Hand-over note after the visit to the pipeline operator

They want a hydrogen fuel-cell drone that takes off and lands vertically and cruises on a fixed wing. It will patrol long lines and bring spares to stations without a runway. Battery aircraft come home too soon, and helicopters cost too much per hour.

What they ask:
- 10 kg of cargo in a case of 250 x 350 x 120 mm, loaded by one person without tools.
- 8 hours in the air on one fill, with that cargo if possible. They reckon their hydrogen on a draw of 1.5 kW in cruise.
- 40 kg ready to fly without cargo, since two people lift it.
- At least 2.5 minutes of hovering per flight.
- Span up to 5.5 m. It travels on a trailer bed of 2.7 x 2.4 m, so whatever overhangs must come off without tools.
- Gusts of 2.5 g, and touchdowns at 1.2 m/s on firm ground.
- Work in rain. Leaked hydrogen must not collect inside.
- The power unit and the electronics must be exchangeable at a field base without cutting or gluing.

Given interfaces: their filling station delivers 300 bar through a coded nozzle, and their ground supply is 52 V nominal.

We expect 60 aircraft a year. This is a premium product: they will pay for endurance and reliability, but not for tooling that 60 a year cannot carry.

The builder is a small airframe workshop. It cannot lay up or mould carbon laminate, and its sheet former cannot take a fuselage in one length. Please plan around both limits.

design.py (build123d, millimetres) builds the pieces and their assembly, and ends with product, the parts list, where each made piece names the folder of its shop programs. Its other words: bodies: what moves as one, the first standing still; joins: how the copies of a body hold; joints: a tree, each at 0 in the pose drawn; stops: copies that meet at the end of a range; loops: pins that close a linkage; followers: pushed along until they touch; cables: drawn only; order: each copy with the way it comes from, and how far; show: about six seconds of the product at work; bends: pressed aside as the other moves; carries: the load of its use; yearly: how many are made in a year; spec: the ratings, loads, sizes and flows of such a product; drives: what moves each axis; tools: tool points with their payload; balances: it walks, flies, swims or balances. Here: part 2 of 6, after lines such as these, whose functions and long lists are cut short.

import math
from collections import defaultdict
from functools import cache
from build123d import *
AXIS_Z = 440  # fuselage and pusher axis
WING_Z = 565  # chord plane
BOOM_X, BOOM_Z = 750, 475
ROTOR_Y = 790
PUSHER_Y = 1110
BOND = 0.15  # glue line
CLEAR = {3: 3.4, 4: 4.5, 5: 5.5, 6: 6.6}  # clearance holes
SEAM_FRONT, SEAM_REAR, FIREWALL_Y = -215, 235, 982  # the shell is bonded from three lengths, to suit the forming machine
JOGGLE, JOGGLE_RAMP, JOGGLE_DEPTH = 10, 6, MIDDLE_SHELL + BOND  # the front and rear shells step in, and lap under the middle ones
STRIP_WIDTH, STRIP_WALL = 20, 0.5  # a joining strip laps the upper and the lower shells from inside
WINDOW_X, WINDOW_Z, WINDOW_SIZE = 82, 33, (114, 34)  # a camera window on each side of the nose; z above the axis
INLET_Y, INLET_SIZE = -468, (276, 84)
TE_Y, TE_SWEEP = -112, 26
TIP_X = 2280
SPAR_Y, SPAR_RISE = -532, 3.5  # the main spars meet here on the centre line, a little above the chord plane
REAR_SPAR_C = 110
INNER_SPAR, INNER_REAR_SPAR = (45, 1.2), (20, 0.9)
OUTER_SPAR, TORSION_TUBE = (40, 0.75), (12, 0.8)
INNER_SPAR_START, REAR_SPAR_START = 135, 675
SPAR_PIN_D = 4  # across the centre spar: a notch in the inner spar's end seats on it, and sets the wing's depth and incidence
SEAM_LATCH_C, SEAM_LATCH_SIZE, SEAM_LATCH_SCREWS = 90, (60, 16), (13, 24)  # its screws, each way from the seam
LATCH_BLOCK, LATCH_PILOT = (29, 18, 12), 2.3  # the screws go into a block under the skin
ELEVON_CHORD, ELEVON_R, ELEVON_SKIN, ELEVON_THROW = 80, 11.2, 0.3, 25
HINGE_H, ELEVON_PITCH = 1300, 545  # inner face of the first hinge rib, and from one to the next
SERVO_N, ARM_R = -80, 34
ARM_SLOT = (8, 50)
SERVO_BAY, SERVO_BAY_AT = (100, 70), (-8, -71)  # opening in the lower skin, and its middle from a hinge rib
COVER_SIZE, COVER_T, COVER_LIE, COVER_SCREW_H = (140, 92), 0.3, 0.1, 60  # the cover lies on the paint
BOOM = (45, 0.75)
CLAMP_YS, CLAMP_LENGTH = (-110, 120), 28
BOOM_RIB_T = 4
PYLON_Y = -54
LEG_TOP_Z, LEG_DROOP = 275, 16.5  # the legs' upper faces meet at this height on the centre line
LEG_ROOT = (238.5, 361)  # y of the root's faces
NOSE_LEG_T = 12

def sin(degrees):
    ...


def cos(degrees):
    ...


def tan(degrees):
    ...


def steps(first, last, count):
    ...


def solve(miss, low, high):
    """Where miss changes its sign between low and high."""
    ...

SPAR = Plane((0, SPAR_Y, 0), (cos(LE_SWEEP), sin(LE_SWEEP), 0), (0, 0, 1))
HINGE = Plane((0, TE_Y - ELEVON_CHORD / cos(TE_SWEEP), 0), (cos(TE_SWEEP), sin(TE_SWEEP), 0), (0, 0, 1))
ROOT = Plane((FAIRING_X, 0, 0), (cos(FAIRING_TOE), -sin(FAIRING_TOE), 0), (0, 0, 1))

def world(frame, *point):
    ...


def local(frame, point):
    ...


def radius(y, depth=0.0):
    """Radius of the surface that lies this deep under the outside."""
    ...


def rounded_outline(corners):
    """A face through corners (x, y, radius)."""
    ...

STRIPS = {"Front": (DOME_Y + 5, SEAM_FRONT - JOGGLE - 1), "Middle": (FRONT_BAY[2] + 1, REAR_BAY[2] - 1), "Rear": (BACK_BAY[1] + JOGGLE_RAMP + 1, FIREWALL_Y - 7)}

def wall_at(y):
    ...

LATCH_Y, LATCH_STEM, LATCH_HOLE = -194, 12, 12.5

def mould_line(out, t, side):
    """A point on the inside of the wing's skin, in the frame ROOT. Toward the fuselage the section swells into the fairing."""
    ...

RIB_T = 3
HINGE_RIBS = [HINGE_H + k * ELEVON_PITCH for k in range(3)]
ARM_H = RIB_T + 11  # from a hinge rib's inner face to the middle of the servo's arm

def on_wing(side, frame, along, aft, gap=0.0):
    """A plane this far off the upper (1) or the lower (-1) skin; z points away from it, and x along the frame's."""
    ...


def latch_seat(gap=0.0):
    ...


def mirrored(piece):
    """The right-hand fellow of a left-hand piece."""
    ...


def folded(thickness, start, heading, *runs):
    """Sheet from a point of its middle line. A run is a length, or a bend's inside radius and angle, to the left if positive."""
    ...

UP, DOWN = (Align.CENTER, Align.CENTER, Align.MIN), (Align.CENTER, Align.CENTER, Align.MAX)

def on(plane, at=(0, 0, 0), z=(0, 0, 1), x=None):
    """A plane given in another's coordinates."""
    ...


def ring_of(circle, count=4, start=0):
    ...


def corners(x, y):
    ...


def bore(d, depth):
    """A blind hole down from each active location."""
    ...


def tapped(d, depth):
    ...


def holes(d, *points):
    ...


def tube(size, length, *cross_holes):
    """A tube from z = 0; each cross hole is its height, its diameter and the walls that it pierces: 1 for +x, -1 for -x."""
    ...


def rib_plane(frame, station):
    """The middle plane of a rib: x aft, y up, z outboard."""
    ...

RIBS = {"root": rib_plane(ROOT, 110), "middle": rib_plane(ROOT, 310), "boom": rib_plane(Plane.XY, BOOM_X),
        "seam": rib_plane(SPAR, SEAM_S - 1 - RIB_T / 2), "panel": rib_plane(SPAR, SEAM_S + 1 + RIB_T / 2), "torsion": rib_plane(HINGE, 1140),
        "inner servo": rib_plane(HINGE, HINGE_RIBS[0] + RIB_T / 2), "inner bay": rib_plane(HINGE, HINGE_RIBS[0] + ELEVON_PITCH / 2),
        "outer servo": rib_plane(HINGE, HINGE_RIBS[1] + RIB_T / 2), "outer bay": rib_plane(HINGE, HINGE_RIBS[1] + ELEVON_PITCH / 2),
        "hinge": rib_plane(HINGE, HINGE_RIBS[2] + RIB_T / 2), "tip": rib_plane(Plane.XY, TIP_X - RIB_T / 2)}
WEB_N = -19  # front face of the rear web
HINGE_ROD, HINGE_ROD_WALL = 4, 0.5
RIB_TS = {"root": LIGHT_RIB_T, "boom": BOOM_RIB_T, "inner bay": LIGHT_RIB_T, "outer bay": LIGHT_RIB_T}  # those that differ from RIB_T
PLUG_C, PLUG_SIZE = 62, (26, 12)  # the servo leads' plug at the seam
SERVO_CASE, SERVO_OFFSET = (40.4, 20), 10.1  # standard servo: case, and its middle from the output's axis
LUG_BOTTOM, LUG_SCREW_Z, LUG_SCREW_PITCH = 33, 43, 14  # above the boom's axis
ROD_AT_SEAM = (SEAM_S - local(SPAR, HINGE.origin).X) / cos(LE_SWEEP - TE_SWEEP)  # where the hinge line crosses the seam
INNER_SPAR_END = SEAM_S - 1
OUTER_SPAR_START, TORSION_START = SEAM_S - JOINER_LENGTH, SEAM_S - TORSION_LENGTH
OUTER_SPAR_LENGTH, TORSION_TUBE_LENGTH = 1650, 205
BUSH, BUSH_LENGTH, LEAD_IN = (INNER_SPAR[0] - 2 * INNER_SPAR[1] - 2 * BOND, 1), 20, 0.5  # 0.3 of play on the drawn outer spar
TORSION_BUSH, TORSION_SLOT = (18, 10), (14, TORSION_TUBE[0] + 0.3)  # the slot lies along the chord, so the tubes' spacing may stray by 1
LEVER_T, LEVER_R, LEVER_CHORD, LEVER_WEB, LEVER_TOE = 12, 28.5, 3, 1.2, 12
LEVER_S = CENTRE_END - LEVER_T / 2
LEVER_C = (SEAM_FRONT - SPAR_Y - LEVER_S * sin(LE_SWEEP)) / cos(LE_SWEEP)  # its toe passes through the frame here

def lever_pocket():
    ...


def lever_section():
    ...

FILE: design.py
@cache
def make_spar_lever():
    """An I-beam, pocketed from both faces: 150 MPa under the toe's 1200 N."""
    with BuildPart() as part:
        extrude(lever_section(), amount=LEVER_T / 2, both=True)
        for way in (1, -1):
            extrude(Pos(0, 0, way * LEVER_WEB / 2) * lever_pocket(), amount=LEVER_T, dir=(0, 0, way), mode=Mode.SUBTRACT)
    return part.part


# A full pitch input twists each boom's rib with 145 N m. The rib passes this to both spars, and a tie beside it holds the rear one to the main one
TIE_S, TIE_T, TIE_WALL, TIE_WEB, TIE_HOLE = 944, 16, 2, 1.2, 14
TIE_SEATS = [((0, 0), INNER_SPAR[0] + 2 * BOND), ((REAR_SPAR_C, 0), INNER_REAR_SPAR[0] + 2 * BOND)]


def tie_outline(wall):
    (_, large), (_, small) = TIE_SEATS
    angle = math.degrees(math.acos((large - small) / 2 / REAR_SPAR_C))
    with BuildSketch() as sketch:
        with BuildLine():
            front = CenterArc((0, 0), large / 2 + wall, angle, 360 - 2 * angle)
            back = CenterArc((REAR_SPAR_C, 0), small / 2 + wall, -angle, 2 * angle)
            Line(front @ 1, back @ 0)
            Line(back @ 1, front @ 0)
        make_face()
    return sketch.sketch


def tie_pocket():
    with BuildSketch() as room:
        add(tie_outline(0.5))
        for at, d in TIE_SEATS:
            holes(d + 2 * TIE_WALL, at)
    return softened(room.faces(), 3.5)[0]


@cache
def make_spar_tie():
    with BuildPart() as part:
        with BuildSketch():
            add(tie_outline(TIE_WALL))
            for at, d in (*TIE_SEATS, ((PLUG_C, 0), TIE_HOLE)):
                holes(d, at)
        extrude(amount=TIE_T / 2, both=True)
        extrude(Pos(0, 0, TIE_WEB - TIE_T / 2) * tie_pocket(), amount=TIE_T, dir=(0, 0, 1), mode=Mode.SUBTRACT)
    return part.part


@cache
def make_inner_spar():
    """x up."""
    with BuildPart() as part:
        add(tube(INNER_SPAR, INNER_SPAR_END - INNER_SPAR_START))
        chamfer(part.edges().filter_by(GeomType.CIRCLE).group_by(SortBy.RADIUS)[-1], LEAD_IN)
        with Locations(Plane.XZ):
            Hole((SPAR_PIN_D + 0.1) / 2)
    return part.part


@cache
def make_rear_spar():
    return tube(INNER_REAR_SPAR, INNER_SPAR_END - REAR_SPAR_START)


@cache
def make_outer_spar():
    return tube(OUTER_SPAR, OUTER_SPAR_LENGTH)


@cache
def make_torsion_tube():
    return tube(TORSION_TUBE, TORSION_TUBE_LENGTH)


@cache
def make_torsion_bush():
    """In the rear spar's end; x up."""
    with BuildPart() as part:
        with BuildSketch():
            Circle(TORSION_BUSH[0] / 2)
            SlotOverall(*TORSION_SLOT, rotation=90, mode=Mode.SUBTRACT)
        extrude(amount=TORSION_BUSH[1])
        chamfer(part.faces().sort_by(Axis.Z)[-1].inner_wires()[0].edges(), 2 * LEAD_IN)
    return part.part


@cache
def make_latch_block():
    """Glued under the skin and to the rib at the seam: x from the seam, z down from the skin."""
    with BuildPart() as part:
        with Locations((1 + RIB_T + BOND, 0)):
            Box(*LATCH_BLOCK, align=(Align.MIN, Align.CENTER, Align.MIN))
        with Locations(*[(s, 0) for s in SEAM_LATCH_SCREWS]):
            Hole(LATCH_PILOT / 2)
    return part.part


@cache
def make_joiner_bush():
    with BuildPart() as part:
        add(tube(BUSH, BUSH_LENGTH))
        chamfer(part.edges().filter_by(GeomType.CIRCLE).group_by(SortBy.RADIUS)[0], LEAD_IN)
    return part.part


# The spars' bending shortens the upper skins. A core of rigid foam, bonded to skin, ribs and spar, keeps each bay from buckling up to 3 g
CORES = {"root": (12, 37), "middle": (10, 29), "boom": (10, 24), "panel": (10, 20), "torsion": (10, 18), "inner servo": (8, 20), "inner bay": (6, 14),
         "outer servo": (5, 11), "outer bay": (5, 10), "hinge": (5, 5)}  # by the rib inboard of it: thickness and grams; the last bay carries the winglet
CORE_NOSE = 0.2  # where it starts on the section, behind the nose strip
INNER_BAYS, OUTER_BAYS = list(CORES)[:3], list(CORES)[3:]


def core_section(plane, thickness, webbed):
    """The core in an upright plane: aft to the rear web, or until it fills the trailing edge."""
    def point(t, side=1):
        return world(ROOT, *mould_line(solve(lambda out: local(plane, world(ROOT, *mould_line(out, t, side))).Z, 0, 2200), t, side))

    def under(t, depth):
        return point(t) - plane.z_dir.cross(point(t + 1e-4) - point(t)).normalized() * depth

    last = solve(lambda t: local(HINGE, point(t)).Y - WEB_N + 1 if webbed else point(t).Z - point(t, -1).Z - thickness - 1, 0.7, 1)
    top, bottom = (Edge.make_spline([under(t, depth) for t in steps(CORE_NOSE, last, 12)], parameters=steps(0, 1, 12)) for depth in (BOND, BOND + thickness))
    return Wire([top, Edge.make_line(top @ 1, bottom @ 1), bottom, Edge.make_line(bottom @ 0, top @ 0)])


@cache
def make_left_core(bay):
    """Scored sheet, as it lies under the skin, in the wing's frame; it is eased over the spar and whatever else stands in its way."""
    ribs = list(RIBS)[list(RIBS).index(bay):][:2]
    planes = [RIBS[name].offset(way * (RIB_TS.get(name, RIB_T) / 2 + BOND)) for name, way in zip(ribs, (1, -1))]
    if bay == "root":  # the fairing swells here
        planes = [planes[0].offset(reach) for reach in steps(0, local(planes[0], planes[1].origin).Z, 5)]
    axis = on(rib_plane(SPAR, 0), (0, SPAR_RISE, 0))
    with BuildPart() as part:
        add(Solid.make_loft([core_section(plane, CORES[bay][0], bay in OUTER_BAYS[2:-1]) for plane in planes], ruled=len(planes) == 2))
        with Locations(axis):
            Cylinder((INNER_SPAR if bay in INNER_BAYS else OUTER_SPAR)[0] / 2 + BOND, OUTER_SPAR_START + OUTER_SPAR_LENGTH + BOND, align=UP, mode=Mode.SUBTRACT)
        with Locations(rib_plane(HINGE, ROD_START)):
            Cylinder(HINGE_ROD / 2 + 0.5, ROD_LENGTH, align=UP, mode=Mode.SUBTRACT)
        with Locations(latch_seat()):
            Box(2 * (LATCH_BLOCK[0] + RIB_T + 2), LATCH_BLOCK[1] + 2, 4 * LATCH_BLOCK[2], mode=Mode.SUBTRACT)
        if bay == "boom":
            extrude(axis.offset(TIE_S) * tie_outline(TIE_WALL + 0.5), amount=TIE_T / 2 + 0.5, both=True, mode=Mode.SUBTRACT)
        if bay in ("torsion", "inner servo"):
            with Locations(on(rib_plane(HINGE, HINGE_RIBS[0]), (SERVO_N + SERVO_OFFSET, 0, 0))):
                Box(SERVO_EARS + 2, SERVO_CASE[1] + 1, 2 * (SERVO_DOWN + SERVO_EAR + 1), mode=Mode.SUBTRACT)
    return part.part


def make_right_core(bay):
    return mirrored(make_left_core(bay))


# ================================================================ Elevons; x aft of the hinge, y up, z outboard

ELEVON_PLAY = 0.5
ELEVON_START, ELEVON_END = 2 * RIB_T + ELEVON_PLAY, ELEVON_PITCH - ELEVON_PLAY
ELEVON_FLANGE, ELEVON_KNEE, ELEVON_LAP, ELEVON_BOND = 5, 0.6, 15, 0.1  # two skins are bonded on a flange at the trailing edge, and lap by this angle each way at the nose
ROD_START = ROD_AT_SEAM - 0.5  # it lies between the seam rib and the tip rib, and pulls out when the panel is off
ROD_LENGTH = math.floor((TIP_X - RIB_T) / cos(TE_SWEEP) - HINGE_ROD / 2 * tan(TE_SWEEP) - ROD_START)
PUSHROD_D, PUSHROD_LENGTH, PUSHROD_THREAD = 6, 52, 14


def elevon_flank(side):
    """The middle radius of the upper (1) or the lower (-1) skin's nose, and the angle at which its flat leaves it."""
    r = ELEVON_R - ELEVON_SKIN / 2 - (ELEVON_SKIN + ELEVON_BOND) * (side < 0)
    return r, flank_angle(r, ELEVON_CHORD - ELEVON_FLANGE, (ELEVON_SKIN + ELEVON_BOND) / 2)


def elevon_runs(side):
    """From the trailing edge forward; the lower skin is turned over to fit."""
    (r, angle), knee = elevon_flank(side), Vector(ELEVON_CHORD - ELEVON_FLANGE, (ELEVON_SKIN + ELEVON_BOND) / 2)
    reach = (ELEVON_KNEE + ELEVON_SKIN / 2) * tan(45 - angle / 2)
    return (ELEVON_SKIN, (ELEVON_CHORD, knee.Y), 180, ELEVON_FLANGE - reach, (ELEVON_KNEE, angle - 90), math.sqrt(knee.length ** 2 - r * r) - reach,
            (r - ELEVON_SKIN / 2, 180 + ELEVON_LAP - angle))


@cache
def make_elevon_skin(side):
    with BuildPart() as part:
        extrude(folded(*elevon_runs(side)), amount=(ELEVON_END - ELEVON_START) / 2, dir=(0, 0, 1), both=True)
    return part.part


@cache
def make_elevon_rib():
    """Its nose steps in under the lower skin's lap."""
    with BuildPart() as part:
        with BuildSketch():
            with BuildLine():
                ends = []
                for side in (1, -1):
                    r, angle = elevon_flank(side)
                    nose = CenterArc((0, 0), r - ELEVON_SKIN / 2 - ELEVON_BOND, side * angle, side * (180 - angle) - ELEVON_LAP - 3)
                    ends.append((nose @ 1, Line(nose @ 0, nose @ 0 - (nose % 0) * 62) @ 1))
                for pair in zip(*ends):
                    Line(*pair)
            make_face()
            holes(HINGE_ROD + 0.2, (0, 0))
            for x, d in ((13, 12), (27, 9)):
                holes(d, (x, 0))
        extrude(amount=RIB_T / 2, both=True)
    return part.part


@cache
def make_elevon_horn():
    """The elevon's inner end; its neck is cranked aft to clear the lower skin."""
    with BuildPart() as part:
        with BuildSketch():
            add(teardrop(ELEVON_R, 68, 1.5))
            Polygon((4, -8), (4, -17), (-4, 3 - ARM_R), (3, -4 - ARM_R), (28, -5), align=None)
            with Locations((0, -ARM_R)):
                Circle(5.5)
            holes(HINGE_ROD + 0.2, (0, 0))
            holes(3.2, (0, -ARM_R))
        extrude(amount=RIB_T / 2, both=True)
    return part.part


@cache
def make_hinge_rod():
    return tube((HINGE_ROD, HINGE_ROD_WALL), ROD_LENGTH)


@cache
def make_servo_cover():
    """x outboard, y forward; the servo's arm swings in its slot."""
    with BuildPart() as part:
        with BuildSketch():
            RectangleRounded(*COVER_SIZE, 10)
            holes(CLEAR[4], (-COVER_SCREW_H, 0), (COVER_SCREW_H, 0))
            with Locations((ARM_H - SERVO_BAY_AT[0], SERVO_BAY_AT[1] - SERVO_N)):
                SlotOverall(ARM_SLOT[1], ARM_SLOT[0], rotation=90, mode=Mode.SUBTRACT)
        extrude(amount=COVER_T / 2, both=True)
    return part.part


@cache
def make_receiver_cover():
    with BuildPart() as part:
        with BuildSketch():
            RectangleRounded(*COVER_SIZE, 10)
            holes(CLEAR[4], (-COVER_SCREW_H, 0), (COVER_SCREW_H, 0))
            holes(CLEAR[3], *unit_holes("Satellite receiver"))
        extrude(amount=COVER_T / 2, both=True)
    return part.part


@cache
def make_pushrod():
    with BuildPart() as part:
        Cylinder(PUSHROD_D / 2, PUSHROD_LENGTH)
        with Locations(*[Plane((0, 0, way * PUSHROD_LENGTH / 2), z_dir=(0, 0, way)) for way in (1, -1)]):
            tapped(3, PUSHROD_THREAD)
    return part.part


# ================================================================ Booms and pods

POD_D, POD_H, POD_WALL, POD_TOP = 130, 50, 1, 1
POD_BOSS, POD_ROOF = 67, 4  # the roof is thicker where the motor seats
POD_RIB, POD_RIB_DEPTH = 1.2, 21  # a rib round the motor's base runs on to both sides of the spigot, and takes the propeller's tilting moment there
POD_THROAT, POD_THROAT_ROOF = 42, 1.5  # the leads pass between its ends: the width at the pad, and the roof over them
POD_CORNER, POD_FILLET, POD_LEDGE = 6.5, 1, 1.5  # the pockets' upright corners and roots, and the ledge round the throat
POD_PAD = (66, 50)  # the flat that the boom meets: distance from the axis and width
SPIGOT_D, SPIGOT_BORE, SPIGOT_LENGTH, SPIGOT_BORE_DEPTH = BOOM[0] - 2 * BOOM[1] - 0.1, 41, 42, 52
POD_PIN, POD_PIN_D = 22.5, 4  # from the pad
MOTOR_CIRCLE = 50  # motor base: four M5
BOOM_LENGTH = 2 * (ROTOR_Y - POD_PAD[0])
BOOM_CABLE_YS, BOOM_CABLE_HOLE = (PYLON_Y - 14, PYLON_Y + 14), 18  # on the inboard side
BOOM_SEAT = BOOM[0] + 0.1
COLLAR_D, COLLAR_LENGTH, COLLAR_EAR, COLLAR_SLIT = 48, 45, (33, 7), 1.5
COLLAR_SCREWS, COLLAR_SEAT, COLLAR_WELL = [(28, z) for z in (-11, 11)], 4.5, 8
CLAMP_R, CLAMP_WIDTH, CLAMP_GAP, CLAMP_FILLET = 25.5, 74, 0.5, 3.5
CLAMP_SCREWS = corners(31.5, 7)
SADDLE_FLANGE, CAP_FLANGE, CHEEK = 9, 6, 8
LOCK_RISE, LOCK_HOLE = 4.75, 4.2  # a screw through each saddle's outboard flange enters the boom and clocks it
PYLON_SIZE, PYLON_X, PYLON_DROP, PYLON_NOTCH = (36, 70), BOOM_X - 38, 12, (29, 17)  # it reaches this far below the boom's axis; the notch's corner from that axis

# Between its pods the boom is pierced only at its sides, where the lift does not stress it: 160 MPa at 1.6 g
BOOM_PIN_HOLES = [(z, POD_PIN_D, 1, -1) for z in (POD_PIN, BOOM_LENGTH - POD_PIN)]
BOOM_SIDE_HOLES = [*[(Plane((0, -BOOM[0] / 2, BOOM_LENGTH / 2 + y), z_dir=(0, -1, 0)), BOOM_CABLE_HOLE) for y in BOOM_CABLE_YS],
                   *[(Plane((x, BOOM[0] / 2, BOOM_LENGTH / 2 + y), z_dir=(0, 1, 0)), LOCK_HOLE) for y in CLAMP_YS for x in (-LOCK_RISE, LOCK_RISE)]]


@cache
def make_boom():
    """y outboard, z from the front end; turned over, it serves the other wing."""
    with BuildPart() as part:
        add(tube(BOOM, BOOM_LENGTH, *BOOM_PIN_HOLES))
        for plane, d in BOOM_SIDE_HOLES:
            with Locations(plane.offset(1)):
                bore(d, BOOM[0] / 2)
    return part.part


def flank_angle(r, x, y):
    """Where the tangent from a point touches a circle."""
    return math.degrees(math.atan2(y, x) + math.acos(r / math.hypot(x, y)))


def teardrop(r, x, y):
    """A circle drawn out to a flat at x that reaches y each way."""
    angle = flank_angle(r, x, y)
    with BuildSketch() as sketch:
        with BuildLine():
            ThreePointArc((r * cos(angle), r * sin(angle)), (-r, 0), (r * cos(angle), -r * sin(angle)))
            Polyline((r * cos(angle), -r * sin(angle)), (x, -y), (x, y), (r * cos(angle), r * sin(angle)))
        make_face()
    return sketch.sketch


def pod_pockets():
    """Outline and roof's thickness of the pocket outside the rib, of the motor's seat inside it, and of the throat."""
    wall, boss, throat = POD_D / 2 - POD_WALL, POD_BOSS / 2, POD_THROAT / 2
    with BuildSketch() as outside:
        Circle(wall)
        add(teardrop(boss + POD_RIB, POD_PAD[0], throat + POD_RIB), mode=Mode.SUBTRACT)
    with BuildSketch() as seat:
        add(teardrop(boss, POD_PAD[0], throat))
        Circle(wall, mode=Mode.INTERSECT)
    with BuildSketch() as way:
        add(teardrop(boss - POD_LEDGE, POD_PAD[0], throat - POD_LEDGE))
        Circle(wall - POD_LEDGE, mode=Mode.INTERSECT)
        Circle(boss, mode=Mode.SUBTRACT)
    return [(softened(pocket.faces(), POD_CORNER)[0], roof) for pocket, roof in ((outside, POD_TOP), (seat, POD_ROOF), (way, POD_THROAT_ROOF))]


@cache
def make_pod():
    """A cup, open below, with a spigot for the boom along +x."""
    with BuildPart() as part:
        extrude(teardrop(POD_D / 2, POD_PAD[0], POD_PAD[1] / 2), amount=POD_H / 2, both=True)
        with BuildSketch(Plane.YZ.offset(POD_PAD[0])):
            Circle(SPIGOT_D / 2)
        extrude(amount=SPIGOT_LENGTH)
        chamfer(part.faces().sort_by(Axis.X)[-1].edges(), LEAD_IN)
        for outline, roof in pod_pockets():
            with BuildPart(mode=Mode.SUBTRACT) as pocket:
                extrude(outline, amount=POD_H / 2 - roof, dir=(0, 0, 1))
                fillet(pocket.faces().sort_by(Axis.Z)[-1].edges(), POD_FILLET)
        with Locations((0, 0, POD_H / 2 - POD_RIB_DEPTH)):
            bore(POD_D - 2 * POD_WALL, POD_H)
        with Locations(Plane.YZ.offset(POD_PAD[0] + SPIGOT_LENGTH)):
            bore(SPIGOT_BORE, SPIGOT_BORE_DEPTH)
        with Locations(*ring_of(MOTOR_CIRCLE, start=45)):
            Hole(CLEAR[5] / 2)
        with Locations((POD_PAD[0] + POD_PIN, 0)):
            Hole(POD_PIN_D / 2)
    return part.part


@cache
def make_boom_collar():
    """Squeezes the boom on the pod's spigot: z along the boom, y up."""
    with BuildPart() as part:
        extrude(teardrop(COLLAR_D / 2, *COLLAR_EAR), amount=COLLAR_LENGTH / 2, both=True)
        Hole(BOOM_SEAT / 2)
        Box(COLLAR_D, COLLAR_SLIT, COLLAR_D, align=(Align.MIN, Align.CENTER, Align.CENTER), mode=Mode.SUBTRACT)
        for d, level in ((COLLAR_WELL, COLLAR_SEAT), (CLEAR[4], 0), (4, -COLLAR_D / 2)):
            with Locations(*[Plane((x, COLLAR_D / 2, z), z_dir=(0, 1, 0)) for x, z in COLLAR_SCREWS]):
                bore(d, COLLAR_D / 2 - level)
        with Locations(Plane.XZ):
            Hole(POD_PIN_D / 2)
    return part.part


def clamp_half(flange, cheek=False):
    """Half a ring with its flanges: z along the boom, y away from the split."""
    with BuildSketch() as sketch:
        Circle(CLAMP_R)
        Rectangle(CLAMP_WIDTH, 2 * flange)
        if cheek:
            with Locations((BOOM_RIB_T / 2, 0)):
                Rectangle(CHEEK, LUG_SCREW_Z + 8, align=Align.MIN)
        fillet(sketch.vertices().filter_by(lambda v: v.Y > 0 and abs(math.hypot(v.X, v.Y) - CLAMP_R) < 0.01), CLAMP_FILLET)
        Circle(BOOM_SEAT / 2, mode=Mode.SUBTRACT)
        with Locations((0, CLAMP_GAP)):
            Rectangle(2 * CLAMP_WIDTH, CLAMP_WIDTH, align=(Align.CENTER, Align.MAX), mode=Mode.SUBTRACT)
    return sketch.sketch


@cache
def make_boom_saddle():
    with BuildPart() as part:
        extrude(clamp_half(SADDLE_FLANGE, cheek=True), amount=CLAMP_LENGTH / 2, both=True)
        with Locations(*[Plane((x, 0, z), z_dir=(0, -1, 0)) for x, z in CLAMP_SCREWS]):
            bore(4, SADDLE_FLANGE + 1)
        with Locations(*[Plane((0, LUG_SCREW_Z, way * LUG_SCREW_PITCH / 2), z_dir=(1, 0, 0)) for way in (-1, 1)]):
            Hole(5 / 2)
        with Locations(Plane((CLAMP_WIDTH / 2, LOCK_RISE, 0), z_dir=(1, 0, 0))):
            bore(4, CLAMP_WIDTH / 2)
    return part.part


@cache
def make_boom_cap():
    with BuildPart() as part:
        extrude(clamp_half(CAP_FLANGE), amount=CLAMP_LENGTH / 2, both=True)
        with Locations(*[Plane((x, 0, z), z_dir=(0, 1, 0)) for x, z in CLAMP_SCREWS]):
            Hole(CLEAR[4] / 2)
    return part.part


def pylon_plane():
    return on_wing(-1, Plane.XY, PYLON_X, PYLON_Y, BOND)


@cache
def make_cable_pylon():
    """Covers the motor leads from the wing down to the boom's side; x outboard, z down."""
    x, _, z = local(pylon_plane(), (BOOM_X, PYLON_Y, BOOM_Z - WING_Z))
    with BuildPart() as part:
        with BuildSketch():
            SlotOverall(PYLON_SIZE[1], PYLON_SIZE[0], rotation=90)
            offset(amount=-1, mode=Mode.SUBTRACT)
        extrude(amount=z + PYLON_DROP)
        with BuildSketch(Plane.XZ):
            with Locations((x - PYLON_NOTCH[0], z - PYLON_NOTCH[1])):
                Rectangle(BOOM[0], BOOM[0], align=Align.MIN)
        extrude(amount=PYLON_SIZE[1], both=True, mode=Mode.SUBTRACT)
    return part.part


# ================================================================ Propeller hubs

HUB_D, HUB_H, HUB_CIRCLE, HUB_PILOT = 44, 18, 24, 10  # propeller hub: 10 mm pilot and four M4
MOTOR_LENGTH = 64
MOTOR_PLATE_T, MOTOR_PLATE_ARM, MOTOR_PLATE_HUB, MOTOR_PLATE_CIRCLE = 3, 20, 62, 114  # a cross between the pusher motor and the firewall
MAGNET, MAGNET_Z = (6, 3), 2  # on the front end of the motor's shaft, for the encoder
EXTENSION_D = 34
EXTENSION_LENGTH = PUSHER_Y - HUB_H / 2 - (FIREWALL_Y + MOTOR_PLATE_T + MOTOR_LENGTH)
PILOT_LENGTH, PILOT_PLAY, EDGE_BREAK, EXTENSION_WELL, EXTENSION_THREAD, SPINNER_WELL = 6, 0.04, 0.4, 7.5, 11, 8
EXTENSION_FLOOR, SPINNER_FLOOR, SPINNER_LENGTH, SPINNER_HOLLOW = 8, 4, 34, (13, 27)
WASHER_T = 2


@cache
def make_propeller_washer():
    with BuildPart() as part:
        with BuildSketch():
            Circle(HUB_D / 2 - 2)
            holes(HUB_PILOT, (0, 0))
            holes(CLEAR[4], *ring_of(HUB_CIRCLE))
        extrude(amount=WASHER_T / 2, both=True)
    return part.part

def make_motor_plate():
    with BuildPart() as part:
        with BuildSketch() as sketch:
            Circle(MOTOR_PLATE_HUB / 2)
            for angle in (0, 90):
                SlotCenterToCenter(MOTOR_PLATE_CIRCLE, MOTOR_PLATE_ARM, rotation=angle)
            fillet(sketch.vertices().filter_by(lambda v: math.hypot(v.X, v.Y) < MOTOR_PLATE_HUB / 2 + 0.1 and min(abs(v.X), abs(v.Y)) > 1), 5)
            holes(CLEAR[5], *ring_of(MOTOR_CIRCLE, start=45))
            holes(CLEAR[4], *ring_of(MOTOR_PLATE_CIRCLE))
            holes(CLEAR[3], *unit_holes("Pusher encoder"))
            holes(MAGNET[0] + 5, (0, 0))
        extrude(amount=MOTOR_PLATE_T / 2, both=True)
    return part.part


def make_hub_extension():
    """Takes the pusher motor's hub out of the tail cone"""
    with BuildPart() as part:
        Cylinder(EXTENSION_D / 2, EXTENSION_LENGTH, align=UP)
        Cylinder((HUB_PILOT - PILOT_PLAY) / 2, EXTENSION_LENGTH + PILOT_LENGTH, align=UP)
        chamfer([edge for edge in part.edges().filter_by(GeomType.CIRCLE) if edge.radius > HUB_PILOT or edge.center().Z > EXTENSION_LENGTH + 1], EDGE_BREAK)
        with Locations(Plane((0, 0, 0), z_dir=(0, 0, -1))):
            bore(HUB_PILOT, PILOT_LENGTH + 1)
        with Locations(*[(x, y, EXTENSION_LENGTH) for x, y in ring_of(HUB_CIRCLE, start=45)]):
            bore(EXTENSION_WELL, EXTENSION_LENGTH - EXTENSION_FLOOR)
            bore(CLEAR[4], EXTENSION_LENGTH)
        with Locations(*[(x, y, EXTENSION_LENGTH) for x, y in ring_of(HUB_CIRCLE)]):
            tapped(4, EXTENSION_THREAD)
    return part.part


SPINNER = [(HUB_D / 2, 0), (HUB_D / 2, 4), (17.5, 19), (6.5, 31), (0, SPINNER_LENGTH)]  # radius and height; two arcs run through the last four


def spinner_arcs():
    return Edge.make_three_point_arc(*SPINNER[1:4]), Edge.make_tangent_arc(SPINNER[4], (1, 0), SPINNER[3])


def make_spinner():
    with BuildPart() as part:
        with BuildSketch(Plane.XZ):
            with BuildLine():
                add(list(spinner_arcs()))
                Polyline(SPINNER[-1], (0, 0), *SPINNER[:2])
            make_face()
        revolve(axis=Axis.Z)
        with Locations(*[(x, y, SPINNER_LENGTH) for x, y in ring_of(HUB_CIRCLE)]):
            bore(SPINNER_WELL, SPINNER_LENGTH - SPINNER_FLOOR)
            bore(CLEAR[4], SPINNER_LENGTH)
        with Locations(Plane((0, 0, 0), z_dir=(0, 0, -1))):
            bore(*SPINNER_HOLLOW)
    return part.part


# ================================================================ Fuselage structure
# A frame is drawn as seen from the front: x across, y up from the fuselage's axis

FRAME_T, PANEL_T, FAN_FRAME_T, FIREWALL_T, GEAR_WEB_T = 3, 3, 2, 6, 2
NOSE_F, SPAR_F, CARGO_F, GEAR_F, STACK_F, FAN_F = -747.5, -577, SEAM_FRONT, SEAM_REAR, LEG_ROOT[1] + GEAR_WEB_T + FRAME_T / 2, 636  # stations
FRAME_RIM, BAND = 14, 18
MAIN_RIM = 24  # of the cargo frame and the gear frame, which hand the loads of wing, cylinder and legs to the shell
TAB, TAB_PLAY = 24, 0.2
WALL_X = 160  # side frames and cargo walls
LOW_DECK, PACK_DECK, HIGH_DECK = 93.5, 109.5, 167.5  # middle planes of the decks
NOSE_DECK_X, NOSE_DECK_Y, NOSE_DECK_TABS, DECK_TABS = 104, -766, (-65, 65), (-90, 90)
SIDE_FRAME, SIDE_TABS = (0, 176), (24, 140)
CARGO_WALL, CARGO_TABS = (LOW_DECK - PANEL_T / 2, 182), (108,)
CHEEK_T, CHEEK_TOP, CHEEK_TAB, CHEEK_TOE = 2, -198, -225, (-208, 8)  # the toe's middle and height
CHEEK_GAP = NOSE_LEG_T + 1
CHEEK_X = (CHEEK_GAP + CHEEK_T) / 2
YOKE_T, YOKE_RADII, YOKE_SPREAD = 3, (198, 217), 40  # spreads the nose leg's load over the nose frame: 190 MPa under 1100 N on the foot
NOSE_PORT, NOSE_PORT_AT = 60, (146, 66)  # the cable ways through the nose frame's flanks
NOSE_BUSH = (8, 12)  # bore and outside; bonded in the leg, it runs on a spacer that the bolt clamps between the cheeks

TANK_D, TANK_LENGTH, TANK_Y, TANK_DROP = 280, 750, -590, 55  # hydrogen cylinder: front end, and its axis below the fuselage's
TANK_END, TANK_WALL, NECK = 95, 9, (40, 14)
RAIL, RAIL_ANGLE, SLEEVE = (16, 0.6), 40, (20, 40)
RAIL_R = (TANK_D + SLEEVE[0]) / 2
RAILS = [(side * RAIL_R * sin(RAIL_ANGLE), -TANK_DROP - RAIL_R * cos(RAIL_ANGLE)) for side in (1, -1)]
RAIL_LENGTH = GEAR_F - SPAR_F + FRAME_T
REST_Y, STRAP_YS = -460, (-160, 45)  # the front end only rests on its sleeves; both buckles are reached from the belly hatch

# A collar on the neck, between two posts on the gear frame, sets the cylinder's depth and turn and holds it in a 9 g stop; the body is free to grow forward
NECK_Y = TANK_Y + TANK_LENGTH + NECK[1] / 2 + 0.5
NECK_COLLAR, NECK_ARM, NECK_LUG, NECK_SLIT, NECK_THREAD = (48, 12), (45, 12), (20, 34), 4, 11  # outside and thickness; reach and height; width and reach
NECK_SCREW, POST_T = 28.5, 6  # the clamp screw's distance from the axis
POST_X, POST_LEVELS, POST_NOTCH, POST_DEPTHS, POST_STEM = NECK_ARM[0] + POST_T / 2, (-175, 102), 5, (10, 34), (11.5, 12)  # the stem's tip: past the screw, and half its height

# Two straight steel pipes run from the regulator through the flanks: the fill line on the left, the relief device's vent on the right
PORT_Z, PORT_DROOP, PORT_R, PORT_DEPTH = 22, 30, 38, 12  # from the neck, under the level, out from the axis, and the unions' depth
PORT_Y = TANK_Y + TANK_LENGTH + NECK[1] + PORT_Z
PIPE_REACH = solve(lambda r: math.hypot(r * cos(PORT_DROOP), TANK_DROP + r * sin(PORT_DROOP)) - radius(PORT_Y), 100, 400)  # to the skin
FILL_PIPE, VENT_PIPE, FILL_PORT = (6, 1), (8, 0.5), (16, 29, 14)  # the receptacle's diameter, its length from its shoulder, and how far it stands out
# The receptacle's shank is nutted into an angle on the gear frame, and its flat keeps it from turning: nozzle and hose do not load the pipe
FILL_SHANK, FILL_FLAT, FILL_SEAT = (12, 18), 4.8, round(PIPE_REACH + FILL_PORT[2] - FILL_PORT[1])  # M12 x 1.5; the shoulder's distance from the cylinder's axis
FILL_ANGLE, FILL_WIDTH, FILL_SCREWS, DOUBLER_T = (50, 30, 4), 30, [(y, -19) for y in (-8, 8)], 6  # the screws: across, and from the shoulder
FILL_FOOT = GEAR_F - FRAME_T / 2 - DOUBLER_T - PORT_Y
FILL_LENGTH, VENT_LENGTH = (round(end - PORT_R + PORT_DEPTH) for end in (FILL_SEAT - FILL_SHANK[1] + PORT_DEPTH, PIPE_REACH + 8))
PIPE_HOLES = [(-side * PIPE_REACH * cos(PORT_DROOP), PORT_Y, d + 4) for side, d in ((1, FILL_PORT[0]), (-1, VENT_PIPE[0]))]

STACK_SIZE, STACK_Y = (260, 120, 150), 536  # fuel cell, centred on the axis; it lifts out by the rear hatch
STACK_FEET, STACK_LUG = corners(137, 48), (12, 18, 4)
BUFFER_H = 15
TRAY_T, TRAY_WIDTH, TRAY_FLANGE = 0.8, 296, 20
TRAY_LIP, TRAY_RELIEF = 14, 4  # the turned-up edges, which end this short of the flanges
TRAY_TOP = -STACK_SIZE[2] / 2 - BUFFER_H
TRAY_SCREWS = [(x, TRAY_TOP - 12) for x in (-120, 120)]
TRAY_LENGTH = FAN_F - STACK_F - (FRAME_T + FAN_FRAME_T) / 2
TRAY_Y = STACK_F + (FRAME_T + TRAY_LENGTH) / 2
FAN_X, FAN_PITCH, FAN_BORE = 62, 105, 115.6  # 120 mm fans
SHROUD_SCREWS = [(-FAN_X, 76), (FAN_X, 76)]

PACK_SIZE, PAD_T = (75, 160, 62), 1.5  # foam lies between the packs and their holder; they slide out by the nose
PACK_X, PACK_Y = PACK_SIZE[0] / 2 + PAD_T, SPAR_F - (FRAME_T + PACK_SIZE[1]) / 2
HOLDER_T, HOLDER_LENGTH, HOLDER_FOOT, HOLDER_WINDOW = 0.8, 110, 22, (60, 36)
HOLDER_X, HOLDER_H = 2 * PACK_X, PACK_SIZE[2] + PAD_T
HOLDER_SCREWS = corners(HOLDER_X + 14, 40)
GATE_T, GATE_SIZE, GATE_PAD = 1, (120, 24, 20), (6, 14)  # width, foot and height; the foam's thickness and height
GATE_Y = PACK_Y - PACK_SIZE[1] / 2 - GATE_PAD[0] * 2 / 3  # the gate squeezes its foam by a third, and its slots suit packs of 160 +-3
GATE_SCREWS = [(x, -15) for x in (-40, 40)]

# The avionics deck is a drawer: it runs in two channels, and comes out by the cargo bay
RUNNER, RUNNER_LENGTH = (6, 6, 1.2), CARGO_F - SPAR_F - FRAME_T - 2
DRAWER_X, DRAWER_END = WALL_X - PANEL_T / 2 - RUNNER[2] - 0.3, CARGO_F + 28
DRAWER_SCREWS = [(x, CARGO_F + 19) for x in (-145, 145)]
DRAWER_PORT = [(DRAWER_X + 0.5, HIGH_DECK - 8.5, 1), (DRAWER_X + 0.5, 216, 12), (95, 254, 30)]  # half outline in the cargo frame: x, level and corner radius
TOE_PLATE_T, TOE_PLATE_LEVELS, TOE_PLATE_EAR = 1.2, (LOW_DECK + 2.5, DRAWER_PORT[0][1] - 1), 18

# Two plugs at the drawer's mouth carry all that leaves it: D-subminiature, shell size 5
PLUG_PANEL, PLUG_PANEL_T, PLUG_PANEL_Y = (184, 17, 34), 1, DRAWER_END - 37  # width, foot and height; its aft face
PLUG_PANEL_SCREWS = [(x, -10) for x in (-84, 0, 84)]
SOCKET_X, SOCKET_H, SOCKET_CUT_OUT, SOCKET_STUDS = 55, 22, (56, 14), 61.1  # its middle, over the deck
SOCKET_FLANGE, SOCKET_SHELL, SOCKET_BACK, HOOD = (67, 15.4, 1), (52.8, 11, 6), 12, (70, 18, 30)

# Bought units: case, and the two M3 holes in its base
UNITS = {"Main fuse": ((56, 80, 32), (21, 33)), "Contactor": ((60, 42, 36), (24, 15)), "Converter": ((80, 55, 20), (34, 21)), "Avionics converter": ((45, 30, 14), (18, 10)),
         "Autopilot": ((45, 95, 30), (17, 42)), "Mission computer": ((70, 100, 30), (29, 44)), "Radio": ((65, 45, 16), (27, 17)),
         "Satellite receiver": ((48, 48, 16), (14, 0)), "Motor controller": ((100, 50, 24), (44, 19)), "Gas valve": ((34, 22, 52), (12, 0)),
         "Hydrogen detector": ((40, 24, 15), (15, 0)), "Pusher encoder": ((30, 22, 9), (11, 0)), "Stereo camera": ((200, 30, 28), (60, 0)), "Air data sensor": ((30, 20, 12), (10, 0))}
DECK_UNITS = [("Converter", 92, -540), ("Avionics converter", 10, -548), ("Autopilot", -15, -400), ("Mission computer", -98, -520), ("Radio", -98, -430)]
NOSE_UNITS, NOSE_SHELF = [("Main fuse", 132, -688), ("Contactor", 134, -605)], (166, -736)  # they hang under the battery deck's left flank, behind the dome; the flank's corner
AIR_DATA_AT = (-122, WINDOW_Z)  # behind the camera's plate

# The bus bars stand on the toe plate, in the cargo bay; the main leads come through the frame between them
BUS_BAR, BUS_POSTS, BUS_TERMINALS, BUS_POST_H = (112, 14, 3), (-49, 49), (-32, -16, 0, 16, 32), 18
BUS_LEVEL, BUS_AT = sum(TOE_PLATE_LEVELS) / 2, {"plus": 15, "minus": -15}  # each bar's drop from that level
BUS_PORT, BUS_PORT_LIP = 32, 2  # the plywood keeps the leads off the plate's edge
BUS_COVER, BUS_COVER_WALL, BUS_COVER_LEGS, BUS_COVER_FLOOR = (134, 60, 42), 1.2, [(-60, 0), (60, 0)], 1.6
FEED_SLOT, FEED_SLOT_AT = (44, 18), (128, CARGO_F + 33)  # the controllers' feeds go down through the cargo floor
BOARD_SIZE, BOARD_AT, BOARD_HOLES = (110, 80, 1.6), (80, -455), corners(50, 35)
HEADERS = {"converter": (28, -30), "avionics": (-38, -33), "computer": (8, -33), "autopilot": (-49, 0), "contactor": (-41, 33), "arming": (-32, 33), "shut-off valve": (-23, 33),
           "purge valve": (-14, 33), "left fan": (-3, 31), "right fan": (9, 31), "right wing": (23, 31), "left wing": (38, 31)}  # the power board's plugs
CONTROLLER_YS, CONTROLLER_HEIGHT = (-140, -20), 126  # behind the cargo walls, screwed from the bay
PUSHER_CONTROLLER_AT, DETECTOR_AT, PURGE_AT = (0, 122), (0, 166), (156, -40)  # on the fan frame, under the rear hatch
CROWN_DETECTOR_AT = (-70, 268)  # on the cargo frame, where the fuselage is highest
FAN_FRAME_HOLES = [(150, 70), (74, 122)]  # cable ways


def unit_holes(name, x=0, y=0):
    a, b = UNITS[name][1]
    return [(x + a, y + b), (x - a, y - b)]


def frame_radius(station, thickness=FRAME_T):
    """The cargo frame and the gear frame lie under the shells' laps."""
    return min(radius(station + way * thickness / 2, wall_at(station) + BOND + JOGGLE_DEPTH * (station in (CARGO_F, GEAR_F))) for way in (-1, 1))


def frame_disc(station, thickness=FRAME_T):
    """Notched where a joining strip passes."""
    r = frame_radius(station, thickness)
    with BuildSketch() as sketch:
        Circle(r)
        if any(first < station < last for first, last in STRIPS.values()):
            Rectangle(2 * r + 2, STRIP_WIDTH + 1, mode=Mode.SUBTRACT)
            Circle(r - STRIP_WALL - BOND)
    return sketch.sketch


def softened(faces, r=6):
    """The larger of some windows, with round corners."""
    cores = [face.outer_wire().offset_2d(-r, Kind.INTERSECTION) for face in faces if face.area > 700 and face.area / face.outer_wire().length > r]
    return [Face(core.offset_2d(r)) for core in cores]


def frame_web(station, bands, tank=False, rim=26, ring=FRAME_RIM, play=6):
    """A ring, crossed by bands (x0, y0, x1, y1) and their mirror images."""
    r = frame_radius(station)
    with BuildSketch() as windows:
        Circle(r - ring)
        for x0, y0, x1, y1 in bands:
            with Locations(*[(side * (x0 + x1) / 2, (y0 + y1) / 2) for side in (1, -1)]):
                Rectangle(x1 - x0, y1 - y0, mode=Mode.SUBTRACT)
        if tank:
            with Locations((0, -TANK_DROP)):
                Circle(TANK_D / 2 + rim, mode=Mode.SUBTRACT)
    with BuildSketch() as sketch:
        add(frame_disc(station))
        add(softened(windows.faces()), mode=Mode.SUBTRACT)
        if tank:
            holes(TANK_D + 2 * play, (0, -TANK_DROP))
    return sketch.sketch


def deck_band(level):
    return 0, level - BAND / 2, WALL_X, level + BAND / 2


WALL_BAND = (WALL_X - BAND / 2, -400, WALL_X + BAND / 2, 400)


def deck_slots(level, tabs):
    with Locations(*[(x, level) for x in tabs]):
        Rectangle(TAB + TAB_PLAY, PANEL_T + TAB_PLAY, mode=Mode.SUBTRACT)


def wall_slots(tabs, x=WALL_X, thickness=PANEL_T):
    with Locations(*[(side * x, level) for side in (1, -1) for level in tabs]):
        Rectangle(thickness + TAB_PLAY, TAB + TAB_PLAY, mode=Mode.SUBTRACT)


def toe_slots():
    with Locations(*[(side * CHEEK_X, CHEEK_TOE[0]) for side in (1, -1)]):
        Rectangle(CHEEK_T + TAB_PLAY, CHEEK_TOE[1] + TAB_PLAY, mode=Mode.SUBTRACT)


def make_nose_frame():
    with BuildPart() as part:
        with BuildSketch():
            add(frame_web(NOSE_F, [(0, -300, 300, PACK_DECK - PANEL_T / 2)], tank=True, rim=PACK_DECK - PANEL_T / 2 + TANK_DROP - TANK_D / 2,
                          ring=YOKE_RADII[1] - YOKE_RADII[0], play=YOKE_RADII[0] - TANK_DROP - TANK_D / 2))
            holes(NOSE_PORT, *[(side * NOSE_PORT_AT[0], NOSE_PORT_AT[1]) for side in (1, -1)])
            toe_slots()
        extrude(amount=FRAME_T / 2, both=True)
    return part.part


def make_nose_leg_yoke():
    with BuildPart() as part:
        with BuildSketch():
            SlotArc(CenterArc((0, 0), sum(YOKE_RADII) / 2, 270 - YOKE_SPREAD, 2 * YOKE_SPREAD, mode=Mode.PRIVATE).edge(), YOKE_RADII[1] - YOKE_RADII[0])
            toe_slots()
        extrude(amount=YOKE_T / 2, both=True)
    return part.part


INLET_DEPTH, INLET_FLANGE = 18, 6
RAIN_GAP, RAIN_LAP, RAIN_LIP, RAIN_WALL = 14, 8, 5, 0.9  # the rain tray hangs this far under the inlet, and reaches this far beyond it


def make_spar_frame():
    crown = frame_radius(SPAR_F)
    with BuildPart() as part:
        with BuildSketch():
            add(frame_web(SPAR_F, [WALL_BAND, deck_band(PACK_DECK), deck_band(HIGH_DECK), (0, -400, 22, -200), (0, crown - 46, 400, 400)], tank=True))
            deck_slots(PACK_DECK, NOSE_DECK_TABS)
            deck_slots(HIGH_DECK, DECK_TABS)
            wall_slots(SIDE_TABS)
            wall_slots([CHEEK_TAB], CHEEK_X, CHEEK_T)
            holes(RAIL[0] + 0.2, *RAILS)
            with Locations((0, crown)):
                RectangleRounded(INLET_SIZE[1] + 2 * RAIN_LAP + 2, 2 * (INLET_DEPTH + RAIN_GAP), 3, mode=Mode.SUBTRACT)
        extrude(amount=FRAME_T / 2, both=True)
    return part.part


CARGO_END = (0, LOW_DECK - BAND / 2, WALL_X, 400)
CAM_Z, CAM_T, CAM_R = -12, 5, 30  # the latch's cam: its top under the hatch
SPAR_LEVEL = WING_Z + SPAR_RISE - AXIS_Z


def bus_points(places, poles=BUS_AT):
    """On the toe plate, from between the bars; y down."""
    return [(x, BUS_AT[pole]) for pole in poles for x in places]


def toe_plate_openings(port):
    """For the levers' toes, the main leads and the screws of the bus: in the plate and in the frame in front of it."""
    with BuildSketch() as sketch:
        with Locations(*[(side * (world(SPAR, LEVER_S, LEVER_C).X - 1), SPAR_LEVEL) for side in (1, -1)]):
            Rectangle(LEVER_T + 7, LEVER_TOE + TAB_PLAY)
        with Locations((0, BUS_LEVEL)):
            Circle(port / 2)
            with Locations(*bus_points(BUS_POSTS), *BUS_COVER_LEGS):
                Circle(CLEAR[4] / 2)
    return sketch.sketch


def make_cargo_frame():
    with BuildPart() as part:
        with BuildSketch():
            add(frame_web(CARGO_F, [WALL_BAND, (0, LOW_DECK - BAND / 2, WALL_X + BAND, 400)], tank=True, ring=MAIN_RIM))
            deck_slots(LOW_DECK, DECK_TABS)
            wall_slots(SIDE_TABS + CARGO_TABS)
            holes(RAIL[0] + 0.2, *RAILS)
            holes(CLEAR[3], *unit_holes("Hydrogen detector", *CROWN_DETECTOR_AT))
            add(toe_plate_openings(BUS_PORT), mode=Mode.SUBTRACT)
            add(rounded_outline(DRAWER_PORT + [(-x, level, r) for x, level, r in reversed(DRAWER_PORT)]), mode=Mode.SUBTRACT)
            with Locations((0, radius(LATCH_Y) + CAM_Z - CAM_T / 2)):
                Rectangle(2 * CAM_R + 4, CAM_T + 0.8, mode=Mode.SUBTRACT)
        extrude(amount=FRAME_T / 2, both=True)
    return part.part


def toe_plate_web():
    with BuildSketch() as sketch:
        with Locations((0, sum(TOE_PLATE_LEVELS) / 2)):
            Rectangle(2 * DRAWER_X, TOE_PLATE_LEVELS[1] - TOE_PLATE_LEVELS[0])
        add(toe_plate_openings(BUS_PORT + 2 * BUS_PORT_LIP), mode=Mode.SUBTRACT)
    return sketch.sketch


TOE_PLATE_Y, EAR_TOP = CARGO_F + FRAME_T / 2, HIGH_DECK - PANEL_T / 2


def make_toe_plate():
    """Bonded behind the cargo frame, it bears the toes' 1200 N at 75 MPa; its two ears carry the avionics deck. y aft from the frame."""
    middle = TOE_PLATE_T / 2
    with BuildPart() as part:
        extrude(Plane.XZ * toe_plate_web(), amount=TOE_PLATE_T, dir=(0, 1, 0))
        with BuildSketch(*[Plane.YZ.offset(x) for x, _ in DRAWER_SCREWS]):
            add(bent_section(TOE_PLATE_T, (middle, TOE_PLATE_LEVELS[1]), (middle, EAR_TOP - middle), (DRAWER_END - TOE_PLATE_Y, EAR_TOP - middle)))
        extrude(amount=TOE_PLATE_EAR / 2, both=True)
        with Locations(*[(x, y - TOE_PLATE_Y, EAR_TOP) for x, y in DRAWER_SCREWS]):
            bore(CLEAR[4], 2 * TOE_PLATE_T)
    return part.part


LEG = Plane((0, 0, LEG_TOP_Z), (cos(LEG_DROOP), 0, -sin(LEG_DROOP)), (sin(LEG_DROOP), 0, cos(LEG_DROOP)))  # the left leg's upper face
LEG_SCREW_US, LEG_SCREW_DEPTH = (32, 112), 11
LEG_SCREWS = [(side * point.X, point.Z - AXIS_Z) for u in LEG_SCREW_US for point in [world(LEG, u, 0, -LEG_SCREW_DEPTH)] for side in (1, -1)]
GEAR_WEB = [(0, -155), (30, -157), (122, -192), (122, -218), (98, -226), (0, -210)]  # half outline
GEAR_BAND, FILL_BAND = (0, -400, 128, -150), (WALL_X, -200, 400, -140)
FILL_HOLES = [((FILL_SEAT + z) * cos(PORT_DROOP) + y * sin(PORT_DROOP), y * cos(PORT_DROOP) - (FILL_SEAT + z) * sin(PORT_DROOP) - TANK_DROP) for y, z in FILL_SCREWS]
POST_SEAT = (GEAR_BAND[3] - POST_NOTCH, CARGO_END[1] + POST_NOTCH)  # a post passes through the gear frame between these levels


def make_gear_frame():
    with BuildPart() as part:
        with BuildSketch():
            add(frame_web(GEAR_F, [WALL_BAND, CARGO_END, GEAR_BAND, FILL_BAND], ring=MAIN_RIM))
            with Locations(*[(side * POST_X, sum(POST_SEAT) / 2) for side in (1, -1)]):
                Rectangle(POST_T + TAB_PLAY, POST_SEAT[1] - POST_SEAT[0] + TAB_PLAY, mode=Mode.SUBTRACT)
            holes(CLEAR[5], *FILL_HOLES)
            deck_slots(LOW_DECK, DECK_TABS)
            wall_slots(CARGO_TABS)
            for ends in (*[(x - 43, 105, x + 43, 165) for x in (-100, 0, 100)], *[(x - 56, 179, x + 56, 222) for x in (-63, 63)]):
                window(*ends)
            holes(RAIL[0] + 0.2, *RAILS)
            holes(14, *LEG_SCREWS)
            holes(34, (0, -232), (-50, -225), (50, -225))
        extrude(amount=FRAME_T / 2, both=True)
    return part.part


@cache
def make_neck_post():
    """Spans from the gear web to the cargo floor behind the gear frame, and reaches forward to the neck: x is the station. 26 MPa at 9 g."""
    front, back, tip = GEAR_F - FRAME_T / 2, GEAR_F + FRAME_T / 2, NECK_Y - POST_STEM[0]
    (low, high), (ends, middle), web = POST_LEVELS, POST_DEPTHS, GEAR_WEB[1][1] - 4
    with BuildPart() as part:
        with BuildSketch():
            add(rounded_outline([(tip, -TANK_DROP - POST_STEM[1], 4), (front, -TANK_DROP - 18, 10), (front, POST_SEAT[0], 0), (back, POST_SEAT[0], 0), (back, web, 0),
                                 (LEG_ROOT[0], web, 0), (LEG_ROOT[0], low, 0), (back + ends, low, 3), (back + middle, -TANK_DROP, 100), (back + ends, high, 3),
                                 (back, high, 0), (back, POST_SEAT[1], 0), (front, POST_SEAT[1], 0), (front, -TANK_DROP + 18, 10), (tip, -TANK_DROP + POST_STEM[1], 4)]))
            holes(6.2, (NECK_Y, -TANK_DROP))
        extrude(amount=POST_T / 2, both=True)
    return part.part


def neck_collar_section():
    """x across, y down."""
    with BuildSketch() as sketch:
        Circle(NECK_COLLAR[0] / 2)
        Rectangle(2 * NECK_ARM[0], NECK_ARM[1])
        Rectangle(*NECK_LUG, align=(Align.CENTER, Align.MIN))
        fillet(sketch.vertices().filter_by(lambda v: v.Y and v.X and abs(math.hypot(v.X, v.Y) - NECK_COLLAR[0] / 2) < 0.01), 2)
        Circle(NECK[0] / 2 + 0.05, mode=Mode.SUBTRACT)
        Rectangle(NECK_SLIT, 2 * NECK_LUG[1], align=(Align.CENTER, Align.MIN), mode=Mode.SUBTRACT)
    return sketch.sketch


def make_neck_collar():
    with BuildPart() as part:
        extrude(neck_collar_section(), amount=NECK_COLLAR[1] / 2, both=True)
        with Locations(*[Plane((side * NECK_ARM[0], 0, 0), z_dir=(side, 0, 0)) for side in (1, -1)]):
            tapped(6, NECK_THREAD)
        with Locations(Plane((NECK_LUG[0] / 2, NECK_SCREW, 0), z_dir=(1, 0, 0))):
            bore(CLEAR[4], NECK_LUG[0] / 2)
            bore(4, NECK_LUG[0])
    return part.part


def make_fill_port_doubler():
    """On the gear frame's front, it carries the receptacle's bracket between the left rail and the rim."""
    (x, level), (_, low, _, high) = RAILS[0], FILL_BAND
    with BuildPart() as part:
        with BuildSketch():
            add(rounded_outline([(x - RAIL[0], level - RAIL[0], 12), (WALL_X, low + 10, 20), (300, low + 10, 0), (300, high, 0), (WALL_X, high, 20), (x - RAIL[0], level + RAIL[0], 12)]))
            Circle(frame_radius(GEAR_F), mode=Mode.INTERSECT)
            holes(RAIL[0] + 0.2, RAILS[0])
            holes(CLEAR[5], *FILL_HOLES)
        extrude(amount=DOUBLER_T / 2, both=True)
    return part.part


def shank_section(play=0.0):
    with BuildSketch() as sketch:
        Circle(FILL_SHANK[0] / 2 + play)
        with Locations((FILL_FLAT + play, 0)):
            Rectangle(FILL_SHANK[0], FILL_SHANK[0], align=(Align.MIN, Align.CENTER), mode=Mode.SUBTRACT)
    return sketch.sketch


def make_fill_port_bracket():
    """Sawn from angle: z along the pipe from the receptacle's shoulder, x aft. 170 MPa under a push of 200 N and a hose's 7.5 N m."""
    long, short, wall = FILL_ANGLE
    with BuildPart() as part:
        with BuildSketch(Plane.XZ):
            with Locations((FILL_FOOT, 0)):
                Rectangle(long, wall, align=Align.MAX)
                Rectangle(wall, short, align=Align.MAX)
        extrude(amount=FILL_WIDTH / 2, both=True)
        extrude(shank_section(0.1), amount=wall, dir=(0, 0, -1), mode=Mode.SUBTRACT)
        with Locations(*[Plane((FILL_FOOT, y, z), z_dir=(1, 0, 0)) for y, z in FILL_SCREWS]):
            bore(CLEAR[5], wall)
    return part.part


STACK_WINDOW = [(30, GEAR_BAND[3], 20), (112, -180, 20), (192, TRAY_TOP - TRAY_FLANGE - 3, 6)]  # half outline under the tray: x, level and corner radius


def make_stack_frame():
    """Its rim is deep from the gear web up to the tray, where it hands the main legs' load to the shell."""
    with BuildPart() as part:
        with BuildSketch():
            add(frame_web(STACK_F, [(0, -400, 300, TRAY_TOP)]))
            add(rounded_outline(STACK_WINDOW + [(-x, level, r) for x, level, r in reversed(STACK_WINDOW)]), mode=Mode.SUBTRACT)
            holes(14, *LEG_SCREWS)
            holes(CLEAR[4], *TRAY_SCREWS)
        extrude(amount=FRAME_T / 2, both=True)
    return part.part


def make_fan_frame():
    """Parts the stack's cool side from its exhaust."""
    with BuildPart() as part:
        with BuildSketch():
            add(frame_disc(FAN_F, FAN_FRAME_T))
            for x in (-FAN_X, FAN_X):
                holes(FAN_BORE, (x, 0))
                holes(5.2, *[(x + a, b) for a, b in corners(FAN_PITCH / 2, FAN_PITCH / 2)])
            holes(CLEAR[4], *TRAY_SCREWS)
            holes(CLEAR[3], *unit_holes("Motor controller", *PUSHER_CONTROLLER_AT), *unit_holes("Hydrogen detector", *DETECTOR_AT))
            holes(CLEAR[3], *SHROUD_SCREWS, *unit_holes("Gas valve", *PURGE_AT))
            holes(22, *FAN_FRAME_HOLES)
        extrude(amount=FAN_FRAME_T / 2, both=True)
    return part.part


def make_firewall():
    with BuildPart() as part:
        with BuildSketch():
            Circle(frame_radius(FIREWALL_Y - FIREWALL_T / 2, FIREWALL_T))
            holes(CLEAR[4], *ring_of(MOTOR_PLATE_CIRCLE))
            holes(MOTOR_PLATE_CIRCLE - 18, (0, 0))
        extrude(amount=FIREWALL_T / 2, both=True)
    return part.part


@cache
def make_gear_web():
    """Takes the two legs' bending from one to the other."""
    with BuildPart() as part:
        with BuildSketch():
            add(rounded_outline([(x, y, 5) for x, y in GEAR_WEB + [(-x, y) for x, y in GEAR_WEB[-2:0:-1]]]))
            holes(6.2, *LEG_SCREWS)
            holes(20, (0, -183), (-66, -195), (66, -195))
        extrude(amount=GEAR_WEB_T / 2, both=True)
    return part.part


def panel(front, back, low, high, tabs):
    """A panel between two frames, with tabs into both: x is the station."""
    with BuildSketch() as sketch:
        with Locations(((front + back) / 2, (low + high) / 2)):
            Rectangle(back - front - FRAME_T, high - low)
        with Locations(*[((front + back) / 2, level) for level in tabs]):
            Rectangle(back - front + FRAME_T - 0.4, TAB)
    return sketch.sketch


def window(x0, y0, x1, y1):
    with Locations(((x0 + x1) / 2, (y0 + y1) / 2)):
        RectangleRounded(abs(x1 - x0), abs(y1 - y0), 8, mode=Mode.SUBTRACT)


LEVER_PORT, LEVER_PORT_AT = (110, 60), (-322, 126)  # the spar's lever passes here; the web round it carries the lift to the cargo frame
